Hello,

We build polishing tools for silicon wafers. We need a dual-arm robot that carries wet 300 mm wafers (0.775 mm thick, 130 g) between polisher, cleaners and dryer. At a station it must take the finished wafer out and put the next one in within 8 seconds, landing it within 0.2 mm of the same place each time. Only the outermost 4 mm of the wafer's underside may be touched. For teaching, either hand also carries a 0.8 kg disc.

Stations lie up to 550 mm from the robot's axis, over an arc of 300°. The wafer's underside sits 730 to 970 mm above the mounting face, and either hand must serve every station. With its arms folded the robot must turn inside a 750 mm circle. At its lowest it may stand 800 mm high. Two people lift it in by hand, so 50 kg is the limit.

It bolts to four M6 threads on a 244 mm circle. Our cabinet holds the controller, with 200 V three-phase servo drives for 1 kW in all. Its cables end in a 17-pin MS size 20 plug and a 19-pin M23 plug. A drain standpipe of 25 mm bore stands 170 mm from the axis, 10° clockwise from one screw seen from above. It runs straight up from the level of the mounting face to its mouth, 320 mm higher. A 50 mm hose leads to our dry service bay.

Pure water, slurry and dilute cleaners splash everything, at 15 to 40 °C; we ask for IP54. Water off the wafers must be caught while they travel, and air from inside the machine must not reach them. Yearly greasing has to be possible with the robot bolted down.

We expect to take 200 a year. This is a premium machine: a lost wafer hurts more than the price. The maker will be a precision machine builder with the usual metalworking, welding and finishing shops, and suppliers for castings, plastics, rubber, electronics and drive parts.

Regards

## Design

**What the stations ask of the axes**

- Height: the stations span 240 mm. Two hands at different heights and a pick-up rise of about 12 mm come on top, so the lift needs about 275 mm. I take 300.
- Reach: 550 mm from the axis. Turn: 300°; I take 340°.
- Load: I size each hand for 1 kg, not 0.8.
- Lifted mass: about 30 kg by estimate, plus 2 kg on the hands, so 32 × 9.81 = 314 N.

**Getting two wafers in and out**

1. *Folding arms, not slides.* A straight slide could make the stroke, but each hand would need a sliding seal over 500 mm long beside wet wafers. A folding arm has only round joints, each closed by a labyrinth and a ring seal.

2. *Hands stacked, not side by side.* Side by side, the robot must turn between taking one wafer and placing the next. Stacked 21.5 mm apart, it only shifts its lift. Hand and guides take 15.5 mm of that, which leaves 6 mm under the upper hand.

3. *Two equal links of 175 mm.* The wafer's centre lies 275 mm ahead of the wrist. At 72° the wrist is 2 × 175 × sin 72° = 333 mm ahead, so the wafer reaches 608 mm. Links of 145 mm would only just reach 550.

4. *One motor per arm, in the head.* A fixed 96-tooth pulley at the shoulder drives 48 teeth at the elbow; 36 teeth there drive 72 at the wrist. The hand therefore runs straight and keeps its heading. No wire enters an arm, and every motor lies below the pan. A 100 W motor through a 100:1 strain wave gear gives 0.32 × 100 × 0.7 = 22 N m.

**Lifting and turning inside a dry column**

5. *Ball screw beside its motor.* A 164 mm motor under the screw would raise everything by about 140 mm, to some 860 mm, past the 800 limit. A 1:1 belt sets the motor alongside. A 400 W motor on a 10 mm lead gives 1.27 × 2π / 0.010 × 0.85 = 680 N, twice the weight, at 500 mm/s.

6. *A sleeve over the column, not bellows.* Bellows hold slurry in their folds. A 227 mm bore slides over the 224 mm column and still overlaps it by 18 mm at the top of the stroke, with a lip seal between them. A stroke moves π/4 × 227² × 300 = 12 litres of air, which leaves through the 50 mm hose.

7. *A hollow turning gear.* The harness climbs the axis through it and twists, so no slip rings are needed for 340°. A 200 W motor, a 40:60 belt and a 50:1 gear turn the head at 240°/s.

**Keeping the water in hand**

8. *Pan, ring tray, pipe.* The pan turns with the head, but the standpipe stands still, and a hose between them would wind up. So the pan drains into a ring tray that rises with the lift but doesn't turn. A 16 mm pipe slides from the tray into the standpipe. Three holes in the tray's rear wall spill outward if the drain blocks.

9. *Hands that don't wet the wafer.* PEEK ledges touch the wafer's outer 2.5 mm, or 3.0 mm with the wafer hard against one side of its 301 mm pocket. Guide faces leaning 20° catch a wafer up to 2.6 mm off centre. The hand is 6 mm aluminium, hard anodised and PTFE coated. Water stands about 4.4 mm deep on PTFE. The ledge is only 3.5 mm high, so the middle of the hand is sunk another 3 mm. The rails beside it and the ends are not, so drops there can still reach the wafer. They must be sunk or sloped too, or the ledges raised above 4.4 mm; drops on them are then to be tested.

10. *Steel hand bars.* The load hangs 275 mm ahead of the bar and twists it. On the upper bar, 36 × 8 mm, 1 kg lowers the wafer's centre by about 0.2 mm; aluminium would give 0.6.

11. *Stops on every driven axis.* Urethane buffers are met just past each end of lift, turn and reach.

**How the pieces are made, at 200 robots a year**

- Column and sleeve: turned from 6063 tube. Boxes and pipe stay are welded on first; the bores are turned true afterwards, and the sleeve is honed for its seal.
- Links with their trays and lids, and hands: milled from 6061. The links' bearing seats and sealing faces need machining anyway, and no casting tool is needed.
- Large pulleys: milled 6061, with drilled grooves and a hard anodised surface.
- Shoulder and elbow collars, wrist caps: turned 304, polished.
- Pan and ring tray: thermoformed PVC with 3° of draft, then routed and drilled.
- Lip seals, except the bought ones at the elbows: moulded FKM, parted away from the wiping edge.
- Bought: motors, gears, ball screw, rails, bearings, belts, small pulleys, sensors, sockets, O-rings, tube and fittings.

**Order of assembly**

1. Bolt the spine to the base flange; add the ball screw, rails, carriage, lift motor and belt.
2. Build the mast with its turning drive on the carriage; lay the harness.
3. Lower the column over it all, then the deck with sleeve and ring tray.
4. Add the drum, the turret with both reach drives, and the head housing.
5. Fit each arm with its lower belt already timed; add the upper belt, lid, wrist cap and bracket.
6. Fit the pan, its stay and drain, then the hands. Level and teach.

**Check against the brief**

- Exchange in 8 s: to be tested; about 6 s estimated.
- Placing within 0.2 mm: missed at worst. The pocket lets the wafer lie 0.5 mm off centre toward the guides and 1.2 mm sideways, so the target holds only if the wafer arrives true and doesn't shift on the hand. The arm's own repeatability is to be tested. Heat breaks the target too: from 15 to 40 °C, 550 mm of aluminium grows by 550 × 0.000023 × 25 = 0.32 mm, so the controller must correct the reach for the arm's temperature. Edge sensors must look up from the pan's front, as the hand bars sweep the space above it, and measure each wafer going out, so that turn and reach correct its landing; they are to be tested on wet edges.
- Contact within 4 mm of the edge: met, 3.0 mm at worst.
- 0.8 kg disc: to be tested for droop; sized for 1 kg.
- Reach 550 mm: met, 608 with either hand.
- Arc 300°: met, 340°.
- Wafer heights 730 to 970 mm: met. The upper hand's guides go down to 717 mm and the lower hand's ledge up to 989.5 mm.
- Turning circle 750 mm: met, 674 at the deepest fold.
- Height 800 mm: met, 718.
- Mass 50 kg: to be weighed; 42 kg estimated. Two handles serve the lifters.
- Four M6 on 244 mm, both plugs and the 50 mm hose: met. The signal plug has one of its 19 pins free, and joining the encoders' four screens on one pin frees three more: two for the edge sensors, two for the check on the ball screw. The power plug is full, so the ball screw's brake must share the pins of the motor's brake.
- 1 kW of drives: met, 800 W.
- Standpipe: met. The pipe is still 7 mm inside at the top, and its stay clears the mouth by 11 mm at the bottom. That is little, so the pipe must also grow into the 13 mm left under it.
- Water off travelling wafers: not shown while the head turns with arms folded. Both wafers then lie wholly over the pan, but the upper one is 18 mm above its sides and only 8.5 mm inside them; the speed at which drops flung off still land in it is to be worked out. It is missed while an arm carries its wafer between pan and station. The hands' heels and the brackets stand outside it and may drip. A pan out to the stations would break the turning circle. Question to the buyer: may a fixed drip tray with a drain of its own lie round the robot's foot, out to the stations?
- IP54, resistance to the cleaners at 15 to 40 °C, and air kept from the wafers: to be tested.
- Greasing in place: met for the ball nut, through a port in the column; missed for two of the four rail runners. With its three screws out and the socket plate unscrewed and passed inside, the column slides up inside the raised sleeve. That bares most of the rails and lets a grease gun reach the lower runners from below, but the upper runners' nipples stay inside the column, so they get only what is put on the rails. Grease tubes must bring these nipples down to the carriage's lower edge; room for them is to be worked out.
- Price: not costed.
- Obstructed hand: open. It would overload a lower belt, and a torn belt can cost a wafer. The controller must trip on motor torque, at a value to be worked out from the belt's strength.

Trade-offs I accept:

- A new turn belt needs head, deck and gear off, and a new lower belt needs its arm off.
- The tray's floor is level, so some water stays in it.
- The base has no leak sensor.

**A broken belt must not drop the head**

The lift's only brake is in its motor, behind the belt, so a broken belt drops the head. A spring-applied brake must hold the ball screw itself, closing as soon as screw and motor disagree; its size and place are to be worked out. It may raise the head by 10 mm at most, so that the upper hand's guides still pass 3 mm under the lowest wafers, and drain pipe and sleeve must grow by as much, as the pipe has only 7 mm to spare in the standpipe.

Like the changes above, it isn't yet in the model that follows. Brake, edge sensors, grease tubes, the longer drain pipe, the hands' rails, heat correction, turning speed, torque trip and the buyer's answer hold up its release.

design.py (build123d, millimetres) builds the pieces and their assembly, and ends with product, the parts list, where each made piece names the folder of its shop programs. Its other words: bodies: what moves as one, the first standing still; joins: how the copies of a body hold; joints: a tree, each at 0 in the pose drawn; stops: copies that meet at the end of a range; couples: gears, screws, belts and cables; order: each copy with the way it comes from, and how far; show: about six seconds of the product at work; stands: false if it is held, hung or bolted down; mounted: what a wall, door or bench holds; yearly: how many are made in a year; spec: the ratings, loads, sizes and flows of such a product; turn: leaves its place by turning; drives: what moves each axis; tools: tool points with their payload; unit: two parts of one bought reducer or screw; harnesses: wires and cables with their ends, holds and runs, cut to length; tolerances: datums, sizes and fits that matter, by piece. Part 1 of 8:

FILE: design.py
"""Dual-arm wet wafer transfer robot: lift, turn and two belt-linked arms with stacked hands over a drip pan."""

import math
from collections import namedtuple
from functools import cache, partial

from build123d import *


# ---------------------------------------------------------------- axes and pose
BASE_TURN = 5.5  # the base's holes against the hands' heading
LIFT_STROKE, TURN_RANGE = 300, 340
LINK, SHOULDER_X = 175, 66
FOLD_RIGHT, FOLD_LEFT = 44.5, 42.5  # lower links, behind the line of the shoulders
FOLD_MOST, REACH_MOST = 50, 72  # limits behind and ahead of that line
UPPER_HAND_HEADING = 3.5
HEADING_MOST = 4  # to either side
PAYLOAD = 1  # kg on each hand
STATION_LIFT, STATION_TURN, STATION_REACH, PICK_RISE = 200, 60, 67, 12  # a taught station

# ---------------------------------------------------------------- fasteners, seals, belts, motors
PITCH = {2: 0.4, 2.5: 0.45, 3: 0.5, 4: 0.7, 5: 0.8, 6: 1, 10: 1}
CLEARANCE = {2: 2.4, 2.5: 2.9, 3: 3.4, 4: 4.5, 5: 5.5, 6: 6.6}
COUNTERBORE = {3: 6.5, 4: 8, 5: 10, 6: 11}
SUNK = {4: 4.5, 5: 5.5, 6: 6.5}  # puts a cap head just under the face
CAP_HEAD = {2: (3.8, 1.5), 2.5: (4.5, 2), 3: (5.5, 2.5), 4: (7, 3), 5: (8.5, 4), 6: (10, 5)}  # head, key
SMALL_KEY = {2: 1.3, 3: 2, 4: 2.5, 5: 3, 6: 4}
NUT_FLATS, WASHER_D = {2.5: 5, 4: 7}, {4: 9, 5: 10}
PILOT_PLAY, LEAD_IN = 0.04, 0.5  # off each spigot; chamfer at the mouth of each seat
PRESS, RING_PRESS = 0.025, 0.012  # off the holes of dowels, and off the seats of pressed outer rings
DOWEL_POSITION, DOWEL_PLAY = 0.025, 0.02  # paired dowels: the zone that each hole lies in, and the play in the piece that slips on
CLAMP_GAP = 0.3  # a journal ends so far inside its bearing, so that the screws clamp the rings
GASKET_T, GASKET_GAP = 0.6, 0.5  # 60 Shore A, free and squeezed
CORD, CORD_GAP, CORD_GROOVE = 1.5, 1.2, 2  # O-rings, free and squeezed, and their grooves' width
MID_CORD, MID_GAP, MID_GROOVE = 2, 1.5, 2.5  # those of column and hatch
BIG_CORD, BIG_GAP, BIG_GROOVE = 3, 2.4, 3.5  # that of the head housing
SEAL_W, SEAL_H, SEAL_BACK, LIP_PRESS, BOND_PLAY = 3.5, 3.5, 1.2, 0.45, 0.1  # the arms' lip seals
RIM_SEAL_W, RIM_SEAL_H, RIM_SEAL_SEAT, RIM_SEAL_LEG, RIM_LIP_Z, RIM_LIP_PRESS = 6, 4, 4.5, 3, 0.2, 0.7  # those of lift and turn
BONDED_SEAL, BONDED_SEAL_T = {4: (4.1, 7.2), 5: (5.7, 9)}, 1  # bore and outside
BELT_PITCH, BELT_W, BELT_BACK, BELT_CORD = 3, 9, 1.26, 0.38  # round-tooth 3 mm belt
GROOVE_D, GROOVE_DEPTH, TOOTH_TIP_R, PULLEY_W, PULLEY_FLANGE = 1.9, 1.25, 0.3, 11, 1  # 3M pulley form
MOTOR_SQUARE, MOTOR_PILOT, MOTOR_SEAT, MOTOR_PCD, MOTOR_FLANGE = 60, 50, 4, 70, 6  # 60 mm servo flange
SENSOR_L, SENSOR_W, SENSOR_H, SENSOR_EAR, SENSOR_SCREW = 25, 8, 6, 3, 8.5
LIFT_STOP, TOP_STOP = (20, 20, 6), (12, 20, 4)  # diameter, height and thread
LOCK_WASHER_T, COVER_WASHER_T = 0.5, 0.4
LOCK_WASHER = {4: (4.3, 8, LOCK_WASHER_T), 3: (3.2, 6, COVER_WASHER_T)}  # DIN 6797 A

# ---------------------------------------------------------------- base and column
FLANGE_D, FLANGE_T, FLANGE_PCD, JACK_ANGLE = 256, 9, 244, 5
FLOOR_Z = 10  # the flange's top inside the column
COLUMN_D, COLUMN_WALL, COLUMN_Z, COLUMN_TOP = 224, 3, 5.5, 402  # wall and ends
COLUMN_BORE = COLUMN_D - 2 * COLUMN_WALL
COLUMN_SEAT, COLUMN_GROOVE_Z = (COLUMN_BORE - 1, COLUMN_D + 0.1), 3  # its groove in the flange; its O-ring over its foot
COLUMN_GROOVE_D = COLUMN_SEAT[1] - 2 * MID_GAP
LUG_ANGLES, LUG_R, LUG_W, LUG_H, LUG_EDGE, LUG_SCREW_Y, COLUMN_SCREW_Z = (30, 90, 150), 102, 20, 18, 1, 6, 22
BOX_ANGLE, BOX_Z, BOX_FACE, BOX_W, BOX_H, BOX_RIM, PANEL_T, BOX_RING_OUT = 120, 45, 120, 84, 60, 8, 4, 2.5
Socket = namedtuple("Socket", "at square pitch hole thread")
POWER_SOCKET, SIGNAL_SOCKET = Socket((-14, 0), 38.1, 29.4, 29, 31.75), Socket((20, 7), 26, 19.8, 20, 23)  # MIL-DTL-5015 shell 20, and M23
SOCKET_FLANGE, SOCKET_DEPTH, EARTH_STUD_AT = 3, 12, (20, -14)
TAG_EYE, TAG_T, TAG_W, TAG_REACH, TAG_H = (2.7, 5.5), 0.4, 2.5, 4, 8  # solder tags behind the power socket
FRAME_EARTHS, MAST_EARTH_AT, MAST_BOND_Y, MAST_BOND_ZS = [(-57, 48), (-46, 48), (18, 95)], (-30, 258), 18, (258, 275)
BREATHER_ANGLE, VENT_W, VENT_PITCH, VENT_LENGTHS = 60, 8, 12, (20, 43, 43, 20)
HOSE_D, HOSE_BARB_D, HOSE_BORE, HOSE_SPIGOT_L = 50, 51.5, 46, 30
BOARD_T, BOARD_CORNER, BOARD_EDGE, BOARD_RISE = 1.6, 2, 4, 8
BASE_BOARD, BASE_BOARD_AT, CELL_AT, CELL_HOLDER_PITCH = (96, 52), (10, 63), (15, 14), 16.95

# ---------------------------------------------------------------- lift
SPINE_R, SPINE_TOP, SPINE_FACE, SPINE_HALF, SPINE_WING, SPINE_END = 104, 418, -70, 74.5, 8, -37
CHANNEL_HALF, CHANNEL_FLOOR, SPINE_CORNER = 30, -93, 2
RAIL_X, RAIL_Z, RAIL_L, RAIL_W, RAIL_H, RAIL_PITCH, RAIL_SEAT = 48, 22, 410, 15, 12.5, 60, 7
RAIL_SHOULDER, RAIL_EDGES = 2, (-RAIL_X - RAIL_W / 2 - 0.5, RAIL_X + RAIL_W / 2)  # the right rail lies against its shoulder; the left one is set parallel to it
BLOCK_L, BLOCK_W, BLOCK_H, BLOCK_HOLES, BLOCK_SPAN = 40, 34, 24, 26, 54
BLOCK_GAP, BLOCK_STEEL_L, WIPER_T, BLOCK_NIPPLE_Y, NIPPLE_STUD, GREASE_HOLE = 4.5, 23, 1.5, 18, 3.5, 10
SCREW_Y, SCREW_D, SCREW_LEAD, JOURNAL_D, SCREW_END_D = -72, 15, 10, 10, 8
NUT_Z, NUT_D, NUT_L, NUT_FLANGE_D, NUT_FLANGE_W, NUT_FLANGE_T, NUT_PCD = 64, 34, 44, 57, 35, 11, 45
THRUST_Z, THRUST_LIP, THRUST_BEARING, THRUST_COVER_T, SPACER_D, SPACER_H = 31.5, 2.5, (10, 26, 8), 3, 14.5, 3
LOCK_NUT_H, LOCK_NUT_FLATS, THRUST_SHIM = 6, 16, (19, 26, 0.5)
THRUST_H = THRUST_LIP + 2 * THRUST_BEARING[2] + THRUST_SHIM[2]
STEADY_H, STEADY_BEARING, STEADY_RISE, CIRCLIP_RISE, CIRCLIP_D, CIRCLIP_T = 12, (10, 22, 6), 3, 1.5, 23, 1
STEADY_Z, STEADY_SEAT, CIRCLIP_GROOVE = SPINE_TOP, STEADY_RISE + STEADY_BEARING[2] + 0.4, (CIRCLIP_RISE, CIRCLIP_RISE + CIRCLIP_T + 0.1)
BEARING_BLOCK_W, BEARING_BLOCK_SCREW_X, SPINE_WEB_GRIP = 58, 19, 4
STEADY_W, STEADY_BACK, STEADY_EAR, STEADY_FRONT, STEADY_CORNER = 88, -20, 1, 14, 3.5
LIFT_MOTOR_AT, LIFT_MOTOR_Z, LIFT_TEETH, LIFT_PULLEY_Z, BELT_WAY_W, BELT_WAY_H = (72, 4.5), 41, 32, 11, 40, 17
STAND_EARS, STAND_EAR, STAND_EAR_T, STAND_TRAVEL, STAND_WASHER_T = ((12, -37.5), (-5, 37.5)), (14, 17), 6.5, 4, 1
BELT_WELL_D, BELT_WELL_Z, COLUMN_REST_Z = 42, 7, 295
BRACKET_H, BRACKET_SCREW_X, BRACKET_SCREW_PITCH, BRACKET_SCREW_SUNK = 22, 24, 12, 7.5
BRACKET_Z = NUT_Z + NUT_FLANGE_T
CARRIAGE_Z, CARRIAGE_W, CARRIAGE_T, BLOCK_SCREW_SUNK = 31, 130, 16, 5
CARRIAGE_H, CARRIAGE_FACE = BLOCK_SPAN + BLOCK_L, SPINE_FACE + BLOCK_H
MAST_W, MAST_D, MAST_WALL, MAST_TOP, MAST_SPIGOT = 80, 60, 5, 368, 30
FLAG_T, FLAG_Z = 1.5, 72

# ---------------------------------------------------------------- the harness's way
CABLE_POST, CABLE_POST_AT, CABLE_POST_TOP = (10, 20), (-73, 52), 285
POST_CLIP_Y, POST_CLIP_ZS, LOOP_CLIP_Y, LOOP_CLIP_Z, MAST_CLIP_Z, BRANCH_CLIP_X, BRANCH_CLIP_Z = 57, (140, 275), -20, 130, 150, 0, 240
MAST_SIDE_WINDOW, MAST_SIDE_WINDOW_Z, MAST_REAR_WINDOW, MAST_REAR_WINDOW_Z = (36, 40), 80, (44, 90), 180
CLIP_BORES = {"Trunk clip": 9.5, "Branch clip": 6, "Head clip": 8, "Lead clip": 5}
CLIP_T, CLIP_REACH, CLIP_RISE, LEAD_CLIP_AT = 1.5, 13, 40, (68, 66)

# ---------------------------------------------------------------- turning drive
TURN_GEAR_Z, TURN_GEAR_D, TURN_GEAR_H, TURN_GEAR_PILOT, TURN_GEAR_PCD = 401, 110, 25, 76, 100
TURN_OUTPUT_D, TURN_OUTPUT_PCD, TURN_INPUT_D, TURN_HOLLOW, TURN_RATIO = 86, 72, 38, 29, 50
TURN_MOTOR_Y, TURN_MOTOR_TEETH, TURN_TEETH, TURN_PULLEY_Z, GEAR_FLOOR_T = 70, 40, 60, 385, 14
TURN_PULLEY_WEB, GEAR_RELIEF, TURN_MOTOR_PASSAGE, TURN_MOTOR_SLACK, TURN_MOTOR_PLAY = 2, 2, 44, 4, 1.5
MOTOR_PLATE_W, MOTOR_PLATE_T, MOTOR_PLATE_R, MOTOR_PLATE_ROOM = 92, 10, 104, 2
MOTOR_PLATE_STEP = TURN_MOTOR_Y - MOTOR_SQUARE / 2 - TURN_MOTOR_SLACK - MOTOR_PLATE_ROOM
DECK_D, DECK_T, DECK_LIP, DECK_SPIGOT, DECK_SPIGOT_BORE, TURN_STOP_R = 298, 8, 4, 12, 212, 128
DECK_Z = TURN_GEAR_Z + TURN_GEAR_H
DECK_WINDOW_W, DECK_WINDOW_EDGE, SLEEVE_SEAL_DROP, SLEEVE_SCREW_DROP = 124, 1, 3, 7.5
DRUM_FLOOR_Z, DRUM_FLOOR_T, DRUM_D, DRUM_BORE, DRUM_WINDOW, DRUM_TURN = 440, 8, 234, 218, (72, 60), 45
DRUM_Z, DRUM_PCD = DRUM_FLOOR_Z + DRUM_FLOOR_T, (DRUM_D + DRUM_BORE) / 2
TURN_HOME, DECK_LEAD_R, DECK_LEAD_ANGLE, DECK_EARTH_ANGLE = 15, 92, 36, 58
STOP_LUG, STOP_LUG_R, STOP_LUG_T, STOP_LUG_SCREW_X, STOP_NECK_W = (44, 16), 98, 6, 14, 24
TONGUE_W, TONGUE_ROOT, TONGUE_TIP, TONGUE_DROP, STOP_GAP = 10, DRUM_D / 2 + 0.5, 134.5, 7, 1
BUFFER, BUFFER_H, BUFFER_CORNER, BUFFER_PLAY = (30, 15), 28, 4.5, 0.2
CAGE_W, CAGE_H, CAGE_FRONT, CAGE_R, CAGE_FOOT_W, CAGE_FOOT_T, CAGE_SCREW_X = 46, 31, 118.8, 143.4, 80, 4.5, 32
REGISTER, CENTRING_RIM = 1, 2  # the drum floor's two centring steps; the rims under the deck and the turret plate
DRUM_NOTCH_H = REGISTER + STOP_LUG_T + STOP_GAP
GUARD_D, GUARD_BORE, GUARD_L, GUARD_FLANGE_D, GUARD_FLANGE_T = 27, 22, 72, 46, 3
HEAD_BOARD, HEAD_BOARD_AT, HEAD_CLIP_Y, TURRET_EARTH_AT = (72, 40), (0, -74), -45, (-60, -62)
HEAD_EARTHS = [(-50, -84), (62, -76), (-62, -76), (-74, -65)]

# ---------------------------------------------------------------- sleeve, ring tray, head
SLEEVE_D, SLEEVE_WALL, SLEEVE_Z, SLEEVE_BEVEL = 231, 2, 84, (1, 2.5)
SLEEVE_BORE = SLEEVE_D - 2 * SLEEVE_WALL
TRAY_D, TRAY_Z, TRAY_TOP, TRAY_WALL, TRAY_CORNER, DRAFT = 410, 387, 440, 2, 9, 3
TRAY_INNER_R, TRAY_HOLE, TRAY_PCD, TRAY_DRAIN_R, TRAY_DRAIN_ANGLE = 141, 237, 256, 170, 80
OVERFLOW_D, OVERFLOW_Z, OVERFLOW_ANGLES = 12, 412, (84, 90, 96)
PIPE_D, PIPE_BORE, PIPE_L, PIPE_BOSS_H, PIPE_SOCKET = 16, 12, 370, 18, 14
PIPE_STAY_Z, PIPE_STAY_T, PIPE_STAY, PIPE_STAY_PLAY = 331, 5, (14, 32, 70), 0.6
HOUSING_D, HOUSING_NECK_D, HOUSING_Z, BEVEL_Z, BEVEL_TOP, HOUSING_TOP, HOUSING_WALL = 306, 292, 431, 483, 496, 533, 3
HOUSING_BORE, HOUSING_NECK_BORE = HOUSING_D - 2 * HOUSING_WALL, HOUSING_NECK_D - 2 * HOUSING_WALL
HANDLE_D, HANDLE_Z, HANDLE_X, HANDLE_Y, HANDLE_BEND, HANDLE_ROOT = 19, 464.5, 214, 84, 32, 120
HANDLE_WELD = 2.5
TURRET_D, TURRET_TOP, TURRET_T, HOUSING_SCREW_R = 272, 538, 16, 139.5
TURRET_Z = TURRET_TOP - TURRET_T
TURRET_LEDGE, DRUM_H = HOUSING_TOP - HOUSING_WALL - TURRET_Z, TURRET_Z - DRUM_Z + REGISTER
TURRET_GROOVE_D, TURRET_GROOVE_Z, TURRET_SCREW_SUNK = HOUSING_NECK_BORE - 2 * BIG_GAP, -3.2, SUNK[4] + BONDED_SEAL_T
TURRET_SKIRT, TURRET_SKIRT_BORE = 7, 268
HATCH, HATCH_H, HATCH_EDGE, HATCH_Y = (148, 70), 10, 2, -88
HATCH_ROOF, HATCH_SCREWS, HATCH_OPENING, HATCH_OPENING_Y, HATCH_RING = 2.5, (86, 56), (90, 34), -80, (97, 41)
BAND_Z, BAND_H, BAND_T, BAND_GAP, BAND_BEND, BAND_TIP, BAND_CORNER, BAND_SCREW_X = 521, 11, 1, 2, 1.5, 162, 3, 156
STAY_BOSS_D, STAY_BOSS_Z, STAY_BOSS_H, COUPLER_Z, COUPLER_L, COUPLER_THREAD = 11, 519.5, 13, 565, 48, 18
STAY_Y = -(HOUSING_NECK_D + STAY_BOSS_D) / 2 - BAND_T
STAY_BLOCK, STAY_BLOCK_Z, STAY_ROD_L, STAY_ROD_IN = 16, 650, 60, 8

# ---------------------------------------------------------------- reach drives
REACH_GEAR_D, REACH_FLANGE_T, REACH_BARREL_D, REACH_GEAR_PCD, REACH_RATIO = 79, 8, 63, 71, 100
HUB_D, HUB_PCD, HUB_Z, HUB_PILOT, HUB_SPIGOT, ADAPTER_T = 38, 27, 542, 10, 16, 8
FINGER_L, FINGER_W, FINGER_T, FINGER_RELIEF, FINGER_ROOT_L = 42, 20, 6.5, 3, 30
REACH_OVERRUN, REACH_HOME, REACH_STOP_ANGLE = 1.5, 30, 180 + (FOLD_MOST - REACH_MOST) / 2
REACH_STOP_D, REACH_STOP_BORE, REACH_STOP_H, REACH_STOP_ARC, REACH_STOP_FOOT_ARC = 89, 45, 11, 110, 196
REACH_STOP_R, REACH_STOP_SCREW_ARC, REACH_STOP_GAP, REACH_BUFFER_T = 37.5, 70, 0.5, 8
REACH_STOP_FOOT_T, REACH_STOP_FOOT_BORE = REACH_STOP_H - REACH_BUFFER_T, REACH_BARREL_D + 2 * REACH_STOP_GAP
REACH_SENSOR_R, REACH_LEAD_R, REACH_LEAD_ANGLE = 38, 42.5, -32

# ---------------------------------------------------------------- links
COLLAR_D, COLLAR_H = 106, 13
COLLAR_NECK_D, COLLAR_ROOM_D, COLLAR_PCD, FIXED_PULLEY_PCD, FIXED_PULLEY_BORE = 96, 90, 97, 78, 64
COLLAR_FOOT_D, COLLAR_SCREW_SUNK, KEY_HOLE_D, PLUCK_HOLE_D, PLUCK_HOLE = COLLAR_D - 2 * CORD, 6, 11, 14, (111, 8)
SHOULDER_R, ELBOW_R = 55, 42.5
LOWER_Z, LOWER_SEAM, LOWER_TOP, LOWER_LID_T, LOWER_SIDE_SCREW = 552, 572, 593.5, 3, 91
UPPER_Z, UPPER_SEAM, UPPER_TOP, UPPER_LID_T, UPPER_SIDE_SCREW = 608, 622, 634, 5, 78
SIDE_SCREW_DROP, SHELL_EDGE, LID_END, LID_STEP_T = 4.5, 0.8, 131, 1.5
LOWER_ROOM, UPPER_ROOM, LOWER_RING_OUT, UPPER_RING_OUT = (45, 38.5, 82), (26, 36, LINK), 2.2, 1.7  # the lids' O-rings lie so far outside the rooms
LID_SCREW_XS, LID_SCREW_INSET, LID_TIP_SCREW_X, LID_STEP_SCREW_X = (22, 72, 122), 4.5, 126.5, 150
IDLER_COVER, IDLER_COVER_T, IDLER_COVER_Y, IDLER_COVER_CORNER, IDLER_OPENING, IDLER_RING = (52, 34), 1.5, 9, 3.5, (40, 22), (45, 27)
LID_BOSS_D, LID_BOSS_H = 6, 3  # under the upper lid; the idler cover's threads end blind in them
SHELL_WALL, SHELL_FLOOR, SHELL_LIP, SKIRT_INSET, SKIRT_GROOVE_Z, LID_ROOM_D, LID_ROOM_H = 2.5, 2, 5, 2.65, -10, 44, 1.5
LOWER_SKIRT, LOWER_ROOF, LOWER_WEB, UPPER_SKIRT, UPPER_FLOOR, UPPER_WEB = 13.5, 5, 6, 11.5, 4, 3  # from the seams
HUB_H, HUB_SPIGOT_H = LOWER_SEAM + LOWER_ROOF - HUB_Z - FINGER_T, 4
LOWER_PULLEY_Z, UPPER_PULLEY_Z = 562, 622
SHOULDER_TEETH, ELBOW_TEETH, POST_TEETH, WRIST_TEETH = 96, 48, 36, 72
ELBOW_TIMING = 1.25  # the elbow pulley is turned so far on its shaft, so that the belt meshes where the hand runs straight
IDLER_X, LOWER_IDLER_Y, UPPER_IDLER_Y, IDLER_D, IDLER_BEARING, IDLER_SPACER, IDLER_RIB_D = 88, 19, 12.7, 25, (5, 11, 4), (5, 7, 2), 10
SLIDE, SLIDE_T, SLIDE_BOSS, SLIDE_SCREW_X, SLIDE_TRAVEL = (42, 16), 4, 0.5, 16, 6
AXLE_L, AXLE_HEAD, AXLE_THREAD_L = 2 * IDLER_BEARING[2] + IDLER_SPACER[2], (7, 2.5), 4
ELBOW_COLLAR_D, ELBOW_COLLAR_H = 84, 13.5
ELBOW_SEAT_D, ELBOW_COLLAR_PCD, ELBOW_BEARING, ELBOW_BEARING_Z, ELBOW_SPAN = 60, 71, (40, 52, 7), 575, 21
ELBOW_NOSE_D, ELBOW_BORE, ELBOW_PULLEY_PCD, ELBOW_FLANGE_D, ELBOW_DOWEL_IN = 20, 15, 30, 51, 6.5
ELBOW_HEAD_D, ELBOW_HEAD_CONE, ELBOW_HEAD_PCD, ELBOW_HEAD_SUNK, ELBOW_LIP_H, ELBOW_SEAL_H = 45, 2, 33, 3, 2.5, 4
ELBOW_STEP_D = ELBOW_HEAD_D - 2 * CORD  # an O-ring lies round it, under the upper link
POST_D, POST_FLAT, POST_SHANK_D, POST_FOOT_D, BRIDGE, BRIDGE_T = 12, 5.5, 14, 10, (22, 78), 4
BRIDGE_SKIM, BRIDGE_LAND, BRIDGE_SCREW_SUNK = 0.4, 15, 1.2  # its seat is ground so far below the land that the post stands on
POST_BEARING, POST_FLOAT = (POST_D, 21, 5), 0.5  # its outer ring slides in an H7 bore, so far clear of the elbow shaft
POST_SEAT_D = POST_D + 0.008  # k5, as the belt's pull travels round the inner ring
POST_Z, POST_BEARING_Z = LOWER_SEAM - LOWER_SKIRT + BRIDGE_SKIM, UPPER_SEAM - UPPER_FLOOR - POST_BEARING[2]
WRIST_BEARING, WRIST_BEARING_Z, WRIST_SPAN, WRIST_FOOT_D, WRIST_FOOT_H = (25, 37, 7), 620, 13, 28.5, 3
WRIST_HUB_D, WRIST_PCD, WRIST_SHAFT_PCD, WRIST_WASHER_T, WRIST_WASHER_PCD = 62, 50, 15, 3, 18
WRIST_HUB_H, WRIST_SEAT_Z = WRIST_SPAN + WRIST_BEARING[2], WRIST_BEARING_Z - WRIST_FOOT_H - UPPER_SEAM
WRIST_LIP_D, LID_END_R, CAP_ROOF, CAP_BORE, CAP_RING_D = 73, 40.2, 2, 35, 40.5
CAP_D, CAP_Z, CAP_TOP = 84, 636, 646
INSPECTION, INSPECTION_X, INSPECTION_T = (72, 40), 146, 3.5
INSPECTION_Z = UPPER_Z - GASKET_GAP - INSPECTION_T
SIGHT_D, SIGHT_HOLE = 16, (INSPECTION_X - 8, 0)

# ---------------------------------------------------------------- brackets, hands, pan
WRIST_BAR_R, WRIST_BAR_T, BAR_W, BAR_T, UPRIGHT_X, UPRIGHT_T, UPRIGHT_SCREW_Y = 30, 10.5, 36, 8, 174, 14, 10
UPRIGHT_Z, BRACKET_BEVEL = CAP_TOP + WRIST_BAR_T, 3.5
UPPER_BAR_Z, LOWER_BAR_Z = 710, 700
CRANK_FROM, CRANK_TO, CRANK_LEAD, CRANK_BEND = 135, 158, 3, 10
SHANK_W, SHANK_NECK_W, HAND_SCREW_X, HEADING_SLOT, HAND_DOWEL_IN = 100, 72, 36, 9, 3.5
LOWER_HAND_Z, UPPER_HAND_Z, HAND_T, HAND_W, HAND_R = 680, 701.5, 6, 125, 160
HAND_PITCH = UPPER_HAND_Z - LOWER_HAND_Z
BLADE_W, HAND_RAIL_W, HAND_SLOT_W, HAND_NOTCH_R, HAND_NOTCH_DEPTH, WINDOW_R = 56, 14, 10, 24, 18, 141
HAND_L, HAND_SLOT_L, HAND_DISH = 275, 260, 3  # wafer centre to wrist; drain slot; sunk floor
POCKET_D, LEDGE_W, LEDGE_H, GUIDE_H, GUIDE_LEAN = 301, 3, 3.5, 9.5, 20  # wafer pocket 300
GUIDE_POST_W, GUIDE_POST_XS, GUIDE_SCREW_R, GUIDE_RECESS = 7.5, (42.75, 58.75), 156, (5.5, 4)
PAN_W, PAN_R, PAN_Y, PAN_WALL, PAN_CORNER, PAN_RETURN, PAN_GATE_W = 322, 250, 10, 2.5, 6, 6.5, 166
PAN_Z, PAN_TOP, PAN_END_TOP, PAN_GATE_TOP = 666, 693, 678, 674
PAN_FALL, PAN_SIDE_RISE = 6.5, 2  # the middle falls to the drain, the sides rise
DRAIN_Y, DRAIN_BOSS_Z, FITTING_H, TUBE_D, TUBE_BORE = 238, 654, 11, 10, 8
UNION_HEX, UNION_HEX_ZS, UNION_NECK_D, UNION_NUT_D, UNION_NUT_ZS, TUBE_Z = 13, (632, 640), 11, 17, (607, 624), 620
TUBE_END_Y, TUBE_END_Z, TUBE_BEND, TUBE_LEAD = 178, 415, 100, 16  # the tube takes that radius cold
TUBE_GUIDE_Z, TUBE_GUIDE_H, TUBE_GUIDE, TUBE_GUIDE_BORE = 445, 15, (10, 13, 38), 10.2
PAN_POST_T, PAN_POST_W, PAN_POST_FOOT_Y, PAN_POST_HEAD_Y, PAN_POST_KNEE, PAN_POST_TOP = 10, 30, 114, 64, 596, 633
POST_HEAD = (12, 44)
POST_HEAD_BLANK, POST_HEAD_GRIP, POST_FOOT_SUNK = 32, 14, 7

UP, DOWN, FRONT, BACK, LEFT, RIGHT = (0, 0, 1), (0, 0, -1), (0, -1, 0), (0, 1, 0), (-1, 0, 0), (1, 0, 0)
STAND, HANG = (Align.CENTER, Align.CENTER, Align.MIN), (Align.CENTER, Align.CENTER, Align.MAX)
CUT = Mode.SUBTRACT
FLIP = Rot(180, 0, 0)


# ================================================================ hole patterns
def polar(radius, angle, centre=(0, 0)):
    return centre[0] + radius * math.cos(math.radians(angle)), centre[1] + radius * math.sin(math.radians(angle))


def bolt_circle(pcd, count, start=0, centre=(0, 0)):
    return [polar(pcd / 2, start + k * 360 / count, centre) for k in range(count)]


def corners(width, depth, centre=(0, 0)):
    return [(centre[0] + i * width / 2, centre[1] + j * depth / 2) for i in (-1, 1) for j in (-1, 1)]


def moved(points, by):
    return [(x + by[0], y + by[1]) for x, y in points]


def board_holes(size, centre=(0, 0)):
    return corners(size[0] - 2 * BOARD_EDGE, size[1] - 2 * BOARD_EDGE, centre)


def seat(point, way):
    """A place on a face, with its z pointing out of the metal."""
    return Location(Plane(origin=point, z_dir=way))


def on(points, z, way=UP):
    return [seat((x, y, z), way) for x, y in points]


def on_wall(points, y, way):
    return [seat((x, y, z), way) for x, z in points]


def around(radius, z, angles):
    return [seat((*polar(radius, a), z), (*polar(1, a), 0)) for a in angles]


def flank(root_r, x, inset=0):
    """Point and outward way on both straight flanks of a link, x along it."""
    lean = math.degrees(math.asin((root_r - ELBOW_R) / LINK))
    half = (root_r - inset - x * math.sin(math.radians(lean))) / math.cos(math.radians(lean))
    return [((x, side * half), polar(1, side * (90 - lean))) for side in (1, -1)]


def side_seats(root_r, x, inset=0):
    return [seat((*point, -SIDE_SCREW_DROP), (*way, 0)) * Pos(0, 0, -inset) for point, way in flank(root_r, x)]


def lid_holes(root_r):
    return [polar(root_r - LID_SCREW_INSET, a) for a in (120, 180, 240)] + [point for x in LID_SCREW_XS for point, _ in flank(root_r, x, LID_SCREW_INSET)]


SPINE_WING_X = SPINE_HALF - SPINE_WING / 2
SPINE_BOLTS = [(side * x, y) for side in (-1, 1) for x, y in ((37, -87), (59, -77))]
SPINE_WING_BOLTS = [(side * SPINE_WING_X, -43) for side in (-1, 1)]
SPINE_DOWELS = [(side * SPINE_WING_X, -60) for side in (-1, 1)]
HOST_HOLES, JACK_HOLES = bolt_circle(FLANGE_PCD, 4), bolt_circle(FLANGE_PCD, 4, JACK_ANGLE) + bolt_circle(FLANGE_PCD, 4, -JACK_ANGLE)
LUG_FEET = [(0, side * LUG_SCREW_Y) for side in (-1, 1)]
LUG_HOLES = [polar(y, a + 90, polar(LUG_R, a)) for a in LUG_ANGLES for _, y in LUG_FEET]
LUG_THREAD = around(COLUMN_BORE / 2 - LUG_R, COLUMN_SCREW_Z - FLOOR_Z, [0])
COLUMN_HOLES = around(COLUMN_D / 2, COLUMN_SCREW_Z - COLUMN_Z, LUG_ANGLES)
MOTOR_HOLES = bolt_circle(MOTOR_PCD, 4, 45)
STAND_FEET = moved(STAND_EARS, LIFT_MOTOR_AT)
RAIL_HOLES = [RAIL_L / 2 + k * RAIL_PITCH for k in range(-3, 4)]
RAIL_SCREWS = [(side * RAIL_X, RAIL_Z + z) for side in (-1, 1) for z in RAIL_HOLES]
BLOCKS = corners(2 * RAIL_X, BLOCK_SPAN, (0, CARRIAGE_H / 2))
BLOCK_SCREWS = [(x + side * BLOCK_HOLES / 2, z) for x, z in BLOCKS for side in (-1, 1)]
BEARING_BLOCK_SCREWS = [(side * BEARING_BLOCK_SCREW_X, THRUST_Z + THRUST_H / 2) for side in (-1, 1)]
STEADY_HOLES = [(side * 36.5, -7) for side in (-1, 1)]
STEADY_SCREWS = moved(STEADY_HOLES, (0, SCREW_Y))
LIFT_SENSOR_SCREW = [(-SPINE_WING_X, FLAG_Z + SENSOR_SCREW)]
THRUST_COVER_HOLES = corners(22, 26)
NUT_HOLES = [polar(NUT_PCD / 2, a) for a in (30, 150, 210, 330)]
BRACKET_HOLES = corners(2 * BRACKET_SCREW_X, BRACKET_SCREW_PITCH, (0, BRACKET_H / 2))
BRACKET_SCREWS = moved(BRACKET_HOLES, (0, BRACKET_Z - CARRIAGE_Z))
MAST_FOOT_SCREWS = corners(32, 70, (0, CARRIAGE_H / 2))
MAST_DOWELS = [(0, z) for _, z in MAST_FOOT_SCREWS[:2]]
GREASE_Z = NUT_Z + NUT_FLANGE_T / 2
GREASE_WAY = [(0, GREASE_Z - CARRIAGE_Z)]
GREASE_PORT = around(COLUMN_D / 2, GREASE_Z - COLUMN_Z, [90])
THRUST_DOWEL = [(0, THRUST_Z + THRUST_H / 2)]
LOCK_NUT_Z = THRUST_Z + THRUST_LIP - SPACER_H - LOCK_NUT_H
SERVICE_HOLES = [(0, LOCK_NUT_Z + LOCK_NUT_H / 2), (0, COLUMN_REST_Z)]
MAST_HEAD_SCREWS = corners(48, 14, (0, -MAST_SPIGOT / 2))
FLAG_SCREWS = [(x, FLAG_Z - CARRIAGE_Z) for x in (-58, -48)]
LOW_BUMPERS = [(side * 33, CARRIAGE_FACE + LIFT_STOP[0] / 2) for side in (-1, 1)]  # the right one stands inside the belt's loop
HIGH_BUMPERS = [(side * x, y) for side in (-1, 1) for x, y in ((22, -13), (23, 8))]
CABLE_POST_HOLES = [(CABLE_POST_AT[0], CABLE_POST_AT[1] + side * 5) for side in (-1, 1)]
PANEL_HOLES = corners(BOX_W - BOX_RIM - 1, BOX_H - BOX_RIM - 1)
SOCKET_SCREWS = [point for socket in (POWER_SOCKET, SIGNAL_SOCKET) for point in corners(socket.pitch, socket.pitch, socket.at)]
TURN_GEAR_HOLES = bolt_circle(TURN_GEAR_PCD, 8, 90)
DECK_HOLES = TURN_GEAR_HOLES[1:]  # the belt passes under the eighth
TURN_OUTPUT_HOLES = bolt_circle(TURN_OUTPUT_PCD, 8, 22.5)
TURN_INPUT_HOLES = bolt_circle((TURN_INPUT_D + TURN_HOLLOW) / 2, 6)
MOTOR_PLATE_SCREWS = corners(76, 28, (0, TURN_MOTOR_Y))
MOTOR_PLATE_SLOTS = moved(MOTOR_PLATE_SCREWS, (0, (TURN_MOTOR_SLACK - TURN_MOTOR_PLAY) / 2 - TURN_MOTOR_Y))
CAGE_HOLES = [(side * CAGE_SCREW_X, 0) for side in (-1, 1)]
STOP_LUG_HOLES = [(side * STOP_LUG_SCREW_X, 0) for side in (-1, 1)]
CAGE_SCREWS, STOP_LUG_SCREWS = moved(CAGE_HOLES, (0, TURN_STOP_R)), moved(STOP_LUG_HOLES, (0, -STOP_LUG_R))
DECK_LEAD_AT, DECK_EARTH_AT = polar(DECK_LEAD_R, DECK_LEAD_ANGLE), polar(DECK_LEAD_R, DECK_EARTH_ANGLE)
SLEEVE_ANGLES = range(30, 390, 60)
SLEEVE_HOLES, SLEEVE_THREADS = (around(SLEEVE_D / 2, top - SLEEVE_SCREW_DROP, SLEEVE_ANGLES) for top in (DECK_Z - SLEEVE_Z, 0))
OVERFLOWS = around(TRAY_D / 2, OVERFLOW_Z - TRAY_Z, OVERFLOW_ANGLES)
TRAY_HOLES, TRAY_DRAIN = bolt_circle(TRAY_PCD, 6), polar(TRAY_DRAIN_R, TRAY_DRAIN_ANGLE)
DRUM_HOLES = bolt_circle(DRUM_PCD, 8, 22.5)
GUARD_HOLES = bolt_circle(37, 2, 90)
HOUSING_HOLES = [polar(HOUSING_SCREW_R, a + side * 3.5) for a in (-30, 90, 210) for side in (-1, 1)]
HANDLE_FOOT = (math.sqrt(HOUSING_D**2 / 4 - HANDLE_Y**2), HANDLE_Y)
HATCH_HOLES = corners(*HATCH_SCREWS)
REACH_GEAR_HOLES = bolt_circle(REACH_GEAR_PCD, 6)
HUB_HOLES = bolt_circle(HUB_PCD, 6, 30)
REACH_STOP_HOLES = [polar(REACH_STOP_R, side * REACH_STOP_SCREW_ARC / 2) for side in (-1, 1)]
COLLAR_HOLES = bolt_circle(COLLAR_PCD, 4, 45)
COLLAR_DOWELS = bolt_circle(COLLAR_PCD, 2, 90)
FIXED_PULLEY_HOLES = bolt_circle(FIXED_PULLEY_PCD, 4)
HOLDING_THREADS = KEY_HOLES = bolt_circle(FIXED_PULLEY_PCD, 4, 45)  # in the shoulder pulley; in the link's web
HOLDING_HOLES = bolt_circle(FIXED_PULLEY_PCD, 2)
ELBOW_COLLAR_HOLES = bolt_circle(ELBOW_COLLAR_PCD, 6)
ELBOW_PULLEY_HOLES, ELBOW_FOOT_HOLES = (bolt_circle(ELBOW_PULLEY_PCD, 4, 45 + turn) for turn in (0, ELBOW_TIMING))
ELBOW_PULLEY_DOWELS, ELBOW_FOOT_DOWELS = (bolt_circle(ELBOW_PULLEY_PCD, 2, turn) for turn in (0, ELBOW_TIMING))
ELBOW_HEAD_HOLES = bolt_circle(ELBOW_HEAD_PCD, 6)
BRIDGE_HOLES, BRIDGE_SEATS = corners(10, 69), [sorted((side * BRIDGE_LAND / 2, side * BRIDGE[1])) for side in (-1, 1)]
SLIDE_HOLES = [(side * SLIDE_SCREW_X, 0) for side in (-1, 1)]
LOWER_SLIDE_SCREWS, UPPER_SLIDE_SCREWS = (moved(SLIDE_HOLES, (IDLER_X, y)) for y in (LOWER_IDLER_Y, UPPER_IDLER_Y))
WRIST_SHAFT_HOLES = bolt_circle(WRIST_SHAFT_PCD, 4, 45)
WRIST_WASHER_HOLES = bolt_circle(WRIST_WASHER_PCD, 3)
WRIST_HOLES = bolt_circle(WRIST_PCD, 4, 45)
WRIST_DOWELS = bolt_circle(WRIST_PCD, 2)
LOWER_LID_HOLES, UPPER_LID_HOLES = lid_holes(SHOULDER_R) + [(LID_TIP_SCREW_X, 0)], lid_holes(ELBOW_R)
LID_END_HOLES = [polar(LID_END_R, a, (LINK, 0)) for a in range(-90, 91, 60)] + [(LID_STEP_SCREW_X, side * LID_END_R) for side in (1, -1)]
IDLER_COVER_AT, IDLER_COVER_HOLES = (IDLER_X, IDLER_COVER_Y), corners(*[side - 2 * IDLER_COVER_CORNER for side in IDLER_COVER])
IDLER_COVER_SCREWS = moved(IDLER_COVER_HOLES, IDLER_COVER_AT)
INSPECTION_HOLES = [(-26, 0), (6, 15), (6, -15)]
UPRIGHT_HOLES = [(0, side * UPRIGHT_SCREW_Y) for side in (-1, 1)]
HAND_HOLES = [(side * HAND_SCREW_X, 0) for side in (-1, 1)]
HEADING_SLOTS = moved(HAND_HOLES, (0, HAND_L))
GUIDE_HOLES = [(x, -math.sqrt(GUIDE_SCREW_R**2 - x**2)) for x in GUIDE_POST_XS]
HAND_GUIDE_HOLES = [(i * x, j * y) for x, y in GUIDE_HOLES for i in (-1, 1) for j in (-1, 1)]
POST_FOOT_HOLES = [(0, PAN_POST_FOOT_Y + side * 9) for side in (-1, 1)]
POST_HEAD_HOLES = [(0, side * 6) for side in (-1, 1)]
PAN_SCREW_YS = (-16, 16)
PAN_HOLES, PAN_DRAIN = [(0, PAN_POST_HEAD_Y + y - PAN_Y) for y in PAN_SCREW_YS], (0, DRAIN_Y - PAN_Y)
POST_CLIPS = [Location(Plane((CABLE_POST_AT[0] + CABLE_POST[0] / 2, POST_CLIP_Y, z), BACK, RIGHT)) for z in POST_CLIP_ZS]
LOOP_CLIP_FOOT = Location(Plane((-MAST_W / 2, LOOP_CLIP_Y, LOOP_CLIP_Z), FRONT, LEFT))
MAST_CLIP = Location(Plane((-CLIP_REACH, MAST_WALL - MAST_D / 2, MAST_CLIP_Z), RIGHT, BACK))
TURN_CLIP = Location(Plane((BRANCH_CLIP_X, MAST_D / 2, BRANCH_CLIP_Z), RIGHT, BACK))
MAST_EARTH = on_wall([MAST_EARTH_AT], MAST_D / 2, BACK)[0]
MAST_BONDS = [seat((MAST_W / 2, MAST_BOND_Y, z), RIGHT) for z in MAST_BOND_ZS]
TURN_SENSOR = Rot(0, 0, TURN_HOME - 90) * Pos(0, TURN_STOP_R)


# ================================================================ features
def disc(d, z0, z1, at=((0, 0),), mode=Mode.ADD):
    with Locations(*[(x, y, z0) for x, y in at]):
        Cylinder(d / 2, z1 - z0, align=STAND, mode=mode)


def block(xs, ys, zs, mode=Mode.ADD):
    with Locations((xs[0], ys[0], zs[0])):
        Box(xs[1] - xs[0], ys[1] - ys[0], zs[1] - zs[0], align=Align.MIN, mode=mode)


def across(width, middle=0):
    return middle - width / 2, middle + width / 2


def pad(outline, z0, z1, mode=Mode.ADD):
    extrude(Pos(0, 0, z0) * outline, z1 - z0, dir=UP, mode=mode)


def turned(profile, mode=Mode.ADD):
    """Revolves (diameter, z) corners about Z."""
    with BuildSketch(Plane.XZ) as section:
        Polygon(*[(d / 2, z) for d, z in profile], align=None)
    revolve(section.sketch, Axis.Z, mode=mode)


def rounded(size, radius, centre=(0, 0)):
    with BuildSketch() as outline, Locations(centre):
        RectangleRounded(*size, radius)
    return outline.sketch


def oblong(size, at=((0, 0),), angle=0):
    with BuildSketch() as outline, Locations(*at):
        SlotOverall(*size, rotation=angle)
    return outline.sketch


def hexagon(flats):
    with BuildSketch() as outline:
        RegularPolygon(flats / 2, 6, major_radius=False)
    return outline.sketch


def tapered(root_r, tip_r, length=LINK):
    """Two circles along X and the tangents between them."""
    angle = math.degrees(math.acos((root_r - tip_r) / length))
    tip = (length, 0)
    with BuildSketch() as outline:
        with BuildLine():
            ThreePointArc(polar(root_r, angle), (-root_r, 0), polar(root_r, -angle))
            Line(polar(root_r, -angle), polar(tip_r, -angle, tip))
            ThreePointArc(polar(tip_r, -angle, tip), (length + tip_r, 0), polar(tip_r, angle, tip))
            Line(polar(tip_r, angle, tip), polar(root_r, angle))
        make_face()
    return outline.sketch


def drill(seats, d, depth, point=False):
    with Locations(*seats):
        Cylinder(d / 2, depth, align=HANG, mode=CUT)
        if point:
            with Locations((0, 0, -depth)):
                Cone(0, d / 2, 0.3 * d, align=HANG, mode=CUT)


def tap(seats, thread, depth, run_out=3):
    """A blind thread, with its core hole so many pitches deeper."""
    drill(seats, thread, depth)
    drill(seats, thread - PITCH[thread], depth + run_out * PITCH[thread], point=True)


def counterbore(seats, thread, sunk, depth):
    drill(seats, COUNTERBORE[thread], sunk)
    drill(seats, CLEARANCE[thread], depth)


def countersink(seats, thread, depth):
    with Locations(*seats):
        Cone(thread / 2, 1.12 * thread, 0.62 * thread, align=HANG, mode=CUT)
    drill(seats, CLEARANCE[thread], depth)


def lead_in(d, z, way=UP, at=((0, 0),)):
    with Locations(*on(at, z, way)):
        Cone(d / 2, d / 2 + LEAD_IN, LEAD_IN, align=HANG, mode=CUT)

def ring_groove(line, z, width=CORD_GROOVE, depth=CORD_GAP):
    """An O-ring's groove along the edge of an outline, sunk into a face that looks up."""
    with BuildSketch() as track:
        offset(line, width / 2, mode=Mode.ADD)
        offset(line, -width / 2, mode=CUT)
    pad(track.sketch, z - depth, z, CUT)


def tip_radius(teeth):
    return teeth * BELT_PITCH / (2 * math.pi) - BELT_CORD


def grooves(teeth):
    return bolt_circle(2 * (tip_radius(teeth) - GROOVE_DEPTH) + GROOVE_D, teeth)


def toothed(teeth):
    """Round grooves, each blended into the rim by two tip radii."""
    tip, groove, pitch = tip_radius(teeth), Vector(grooves(teeth)[0]), 360 / teeth
    hub, reach = tip - TOOTH_TIP_R, GROOVE_D / 2 + TOOTH_TIP_R
    swing = math.degrees(math.acos((groove.X**2 + hub**2 - reach**2) / (2 * groove.X * hub)))
    flanks = [groove + (Vector(polar(hub, side * swing)) - groove) * (GROOVE_D / 2 / reach) for side in (-1, 1)]
    with BuildLine() as tooth:
        ThreePointArc(flanks[0], (tip - GROOVE_DEPTH, 0), flanks[1])
        for side, blend in zip((-1, 1), flanks):
            RadiusArc(polar(tip, side * swing), blend, side * TOOTH_TIP_R)
        CenterArc((0, 0), tip, swing, pitch - 2 * swing)
    with BuildSketch() as outline:
        make_face([place * edge for place in PolarLocations(0, teeth) for edge in tooth.edges()])
    return outline.sketch


def wrapped(wheels):
    """The area inside a line led anticlockwise round (centre, radius) wheels; a negative radius presses from outside."""
    spans = []
    for (a, ra), (b, rb) in zip(wheels, wheels[1:] + wheels[:1]):
        out = math.degrees(math.atan2(b[1] - a[1], b[0] - a[0]) - math.acos((ra - rb) / math.dist(a, b)))
        spans.append((polar(ra, out, a), polar(rb, out, b), polar(1, out + 90)))
    with BuildSketch() as outline:
        with BuildLine():
            for (start, end, way), following in zip(spans, spans[1:] + spans[:1]):
                Line(start, end)
                TangentArc(end, following[0], tangent=way)
        make_face()
    return outline.sketch


# ================================================================ lip seals behind the labyrinths, greased and drawn free
def shaft_seal(shaft, height=SEAL_H, play=BOND_PLAY):
    """Sits in a recess and runs on a shaft; its lip points along z, to the wet side."""
    lip, outside = shaft - 2 * LIP_PRESS, shaft + 2 * SEAL_W - play
    with BuildPart() as seal:
        turned([(shaft + 1.8, 0), (outside, 0), (outside, height), (outside - 2, height), (outside - 2.4, SEAL_BACK), (shaft + 3, SEAL_BACK),
                (lip + 2, height), (lip + 0.6, height), (lip, height - 0.5), (lip, height - 0.8)])
    return seal.part


def rim_seal(bore):
    """Bonded on a rim, whose top is z = 0; its lip slopes down and out, and wipes the bore round it."""
    lip, leg, inside = bore + 2 * RIM_LIP_PRESS, bore - 2 * RIM_SEAL_SEAT - BOND_PLAY, bore - 2 * RIM_SEAL_W
    heel, root = inside + 5, inside + 6.6
    with BuildPart() as seal:
        turned([(inside, -RIM_SEAL_LEG), (leg, -RIM_SEAL_LEG), (leg, 0), (heel, 0), (heel, RIM_SEAL_H - SEAL_BACK), (root, RIM_SEAL_H - SEAL_BACK),
                (lip - 1.2, RIM_LIP_Z), (lip, RIM_LIP_Z + 0.6), (lip, RIM_LIP_Z + 0.9), (root + 0.8, RIM_SEAL_H), (inside, RIM_SEAL_H)])
    return seal.part


def make_lift_seal():
    return rim_seal(SLEEVE_BORE)


def make_turn_seal():
    return rim_seal(HOUSING_BORE)


def make_shoulder_seal():
    return shaft_seal(COLLAR_NECK_D)


def make_wrist_seal():
    return shaft_seal(WRIST_HUB_D)


# ================================================================ base and column
def make_base_flange():
    seat_in, seat_out = COLUMN_SEAT
    with BuildPart() as flange:
        turned([(0, 0), (FLANGE_D - 1, 0), (FLANGE_D, 0.5), (FLANGE_D, FLANGE_T - 0.5), (FLANGE_D - 1, FLANGE_T),
                (seat_out + 7.5, FLANGE_T), (seat_out + 2.5, FLANGE_T + 3), (seat_out, FLANGE_T + 3),
                (seat_out, COLUMN_Z), (seat_in, COLUMN_Z), (seat_in, FLOOR_Z), (0, FLOOR_Z)])
        lead_in(seat_out, FLANGE_T + 3)
        drill(on(HOST_HOLES, FLANGE_T), CLEARANCE[6], FLANGE_T)  # M6 on PCD 244 into the host tool
        drill(on(JACK_HOLES, FLANGE_T), 4, FLANGE_T)
        # Spine, lugs and cable post are screwed on from below; what a fitter has to undo is reached from above
        counterbore(on(SPINE_BOLTS, 0, DOWN), 5, SUNK[5], FLOOR_Z)
        counterbore(on(SPINE_WING_BOLTS, 0, DOWN), 4, SUNK[4], FLOOR_Z)
        countersink(on(LUG_HOLES + CABLE_POST_HOLES, 0, DOWN), 4, FLOOR_Z)
        drill(on(SPINE_DOWELS, FLOOR_Z), 4 - PRESS, FLOOR_Z)
        disc(5, 0, FLOOR_Z, STAND_FEET, CUT)
        disc(LIFT_STOP[2], 0, FLOOR_Z, LOW_BUMPERS, CUT)
        disc(4, 0, FLOOR_Z, FRAME_EARTHS, CUT)
        tap(on(board_holes(BASE_BOARD, BASE_BOARD_AT), FLOOR_Z), 3, 6)
        tap(on([LEAD_CLIP_AT], FLOOR_Z), 4, 6)
        disc(BELT_WELL_D, BELT_WELL_Z, FLOOR_Z, [(0, SCREW_Y)], CUT)  # a new belt passes under the screw's pulley here
    return flange.part


BOX_PLACES = [Rot(0, 0, a + 90) * Pos(0, -BOX_FACE, BOX_Z) * Rot(90, 0, 0) for a in (BOX_ANGLE, BREATHER_ANGLE)]
BOX_WINDOW, BOX_CORNER = (BOX_W - 2 * BOX_RIM, BOX_H - 2 * BOX_RIM), 6


def make_column():
    """Turned from tube. It stands on its faced foot, centred by the flange's collar, so the lift seal runs true in the sleeve.

    With its three screws out and the socket plate passed in through its window, it slides up inside the raised sleeve, and bares belt, motor and guides.
    """
    height, (low, high) = COLUMN_TOP - COLUMN_Z, across(MID_GROOVE, COLUMN_GROOVE_Z)
    with BuildPart() as column:
        turned([(COLUMN_BORE, 0), (COLUMN_D - 2 * LEAD_IN, 0), (COLUMN_D, LEAD_IN), (COLUMN_D, low), (COLUMN_GROOVE_D, low), (COLUMN_GROOVE_D, high),
                (COLUMN_D, high), (COLUMN_D, height), (COLUMN_BORE, height)])
        # Two windows, the screws' holes, and a port in line with the ball nut's nipple
        for place in BOX_PLACES:
            extrude(Pos(0, 0, -COLUMN_Z) * place * rounded(BOX_WINDOW, BOX_CORNER), -BOX_FACE / 2, mode=CUT)
        drill(COLUMN_HOLES, CLEARANCE[4], 2 * COLUMN_WALL)
        drill(GREASE_PORT, GREASE_HOLE, 2 * COLUMN_WALL)
    return column.part


def make_column_lug():  # stands on the flange, and takes a screw through the column's wall
    with BuildPart() as lug:
        block((-5, 8), across(LUG_W), (0, LUG_H))
        disc(COLUMN_BORE - 2 * PILOT_PLAY, 0, LUG_H, [(-LUG_R, 0)], Mode.INTERSECT)
        chamfer(lug.edges().group_by(Axis.Z)[-1], LUG_EDGE)
        tap(on(LUG_FEET, 0, DOWN), 4, 11.5)
        drill(LUG_THREAD, 4, LUG_W)
    return lug.part


def box_ring_line():
    return rounded([side + 2 * BOX_RING_OUT for side in BOX_WINDOW], BOX_CORNER + BOX_RING_OUT)


def make_connector_box():  # one for the sockets, one for the breather hose; each plate closes metal to metal over an O-ring
    with BuildPart() as box:
        pad(rounded((BOX_W, BOX_H), 5), -20, 0)
        pad(rounded(BOX_WINDOW, BOX_CORNER), -20, 0, CUT)
        with Locations((0, 0, -BOX_FACE)):
            Cylinder(COLUMN_D / 2, BOX_H, rotation=(90, 0, 0), mode=CUT)
        ring_groove(box_ring_line(), 0, MID_GROOVE, MID_GAP)
        tap(on(PANEL_HOLES, 0), 3, 8)
    return box.part


def box_plate():
    pad(rounded((BOX_W, BOX_H), 5), 0, PANEL_T)
    disc(CLEARANCE[3], 0, PANEL_T, PANEL_HOLES, CUT)


def make_breather_plate():  # also the door to the backup cell, which lies just behind it
    with BuildPart() as plate:
        box_plate()
        for k, length in enumerate(VENT_LENGTHS):
            pad(oblong((length, VENT_W), [((k - (len(VENT_LENGTHS) - 1) / 2) * VENT_PITCH, 0)], 90), 0, PANEL_T, CUT)
    return plate.part


def make_breather_spigot():  # for a 50 mm hose to the host's dry service bay: the 12 litres that a lift stroke moves stay out of the wafers' air
    with BuildPart() as spigot:
        turned([(HOSE_BORE, 0), (HOSE_D, 0), (HOSE_D, HOSE_SPIGOT_L - 9), (HOSE_BARB_D, HOSE_SPIGOT_L - 8), (HOSE_BARB_D, HOSE_SPIGOT_L - 5),
                (HOSE_D - 1, HOSE_SPIGOT_L), (HOSE_BORE, HOSE_SPIGOT_L)])
    return spigot.part


def make_connector_plate():  # takes the two flange sockets and the earth stud
    with BuildPart() as plate:
        box_plate()
        for socket in (POWER_SOCKET, SIGNAL_SOCKET):
            disc(socket.hole, 0, PANEL_T, [socket.at], CUT)
        disc(2.5, 0, PANEL_T, SOCKET_SCREWS, CUT)
        disc(CLEARANCE[4], 0, PANEL_T, [EARTH_STUD_AT], CUT)
    return plate.part


def bare_board(size, holes=()):
    with BuildPart() as board:
        pad(rounded(size, BOARD_CORNER), 0, BOARD_T)
        disc(3.2, 0, BOARD_T, [*board_holes(size), *holes], CUT)
    return board.part
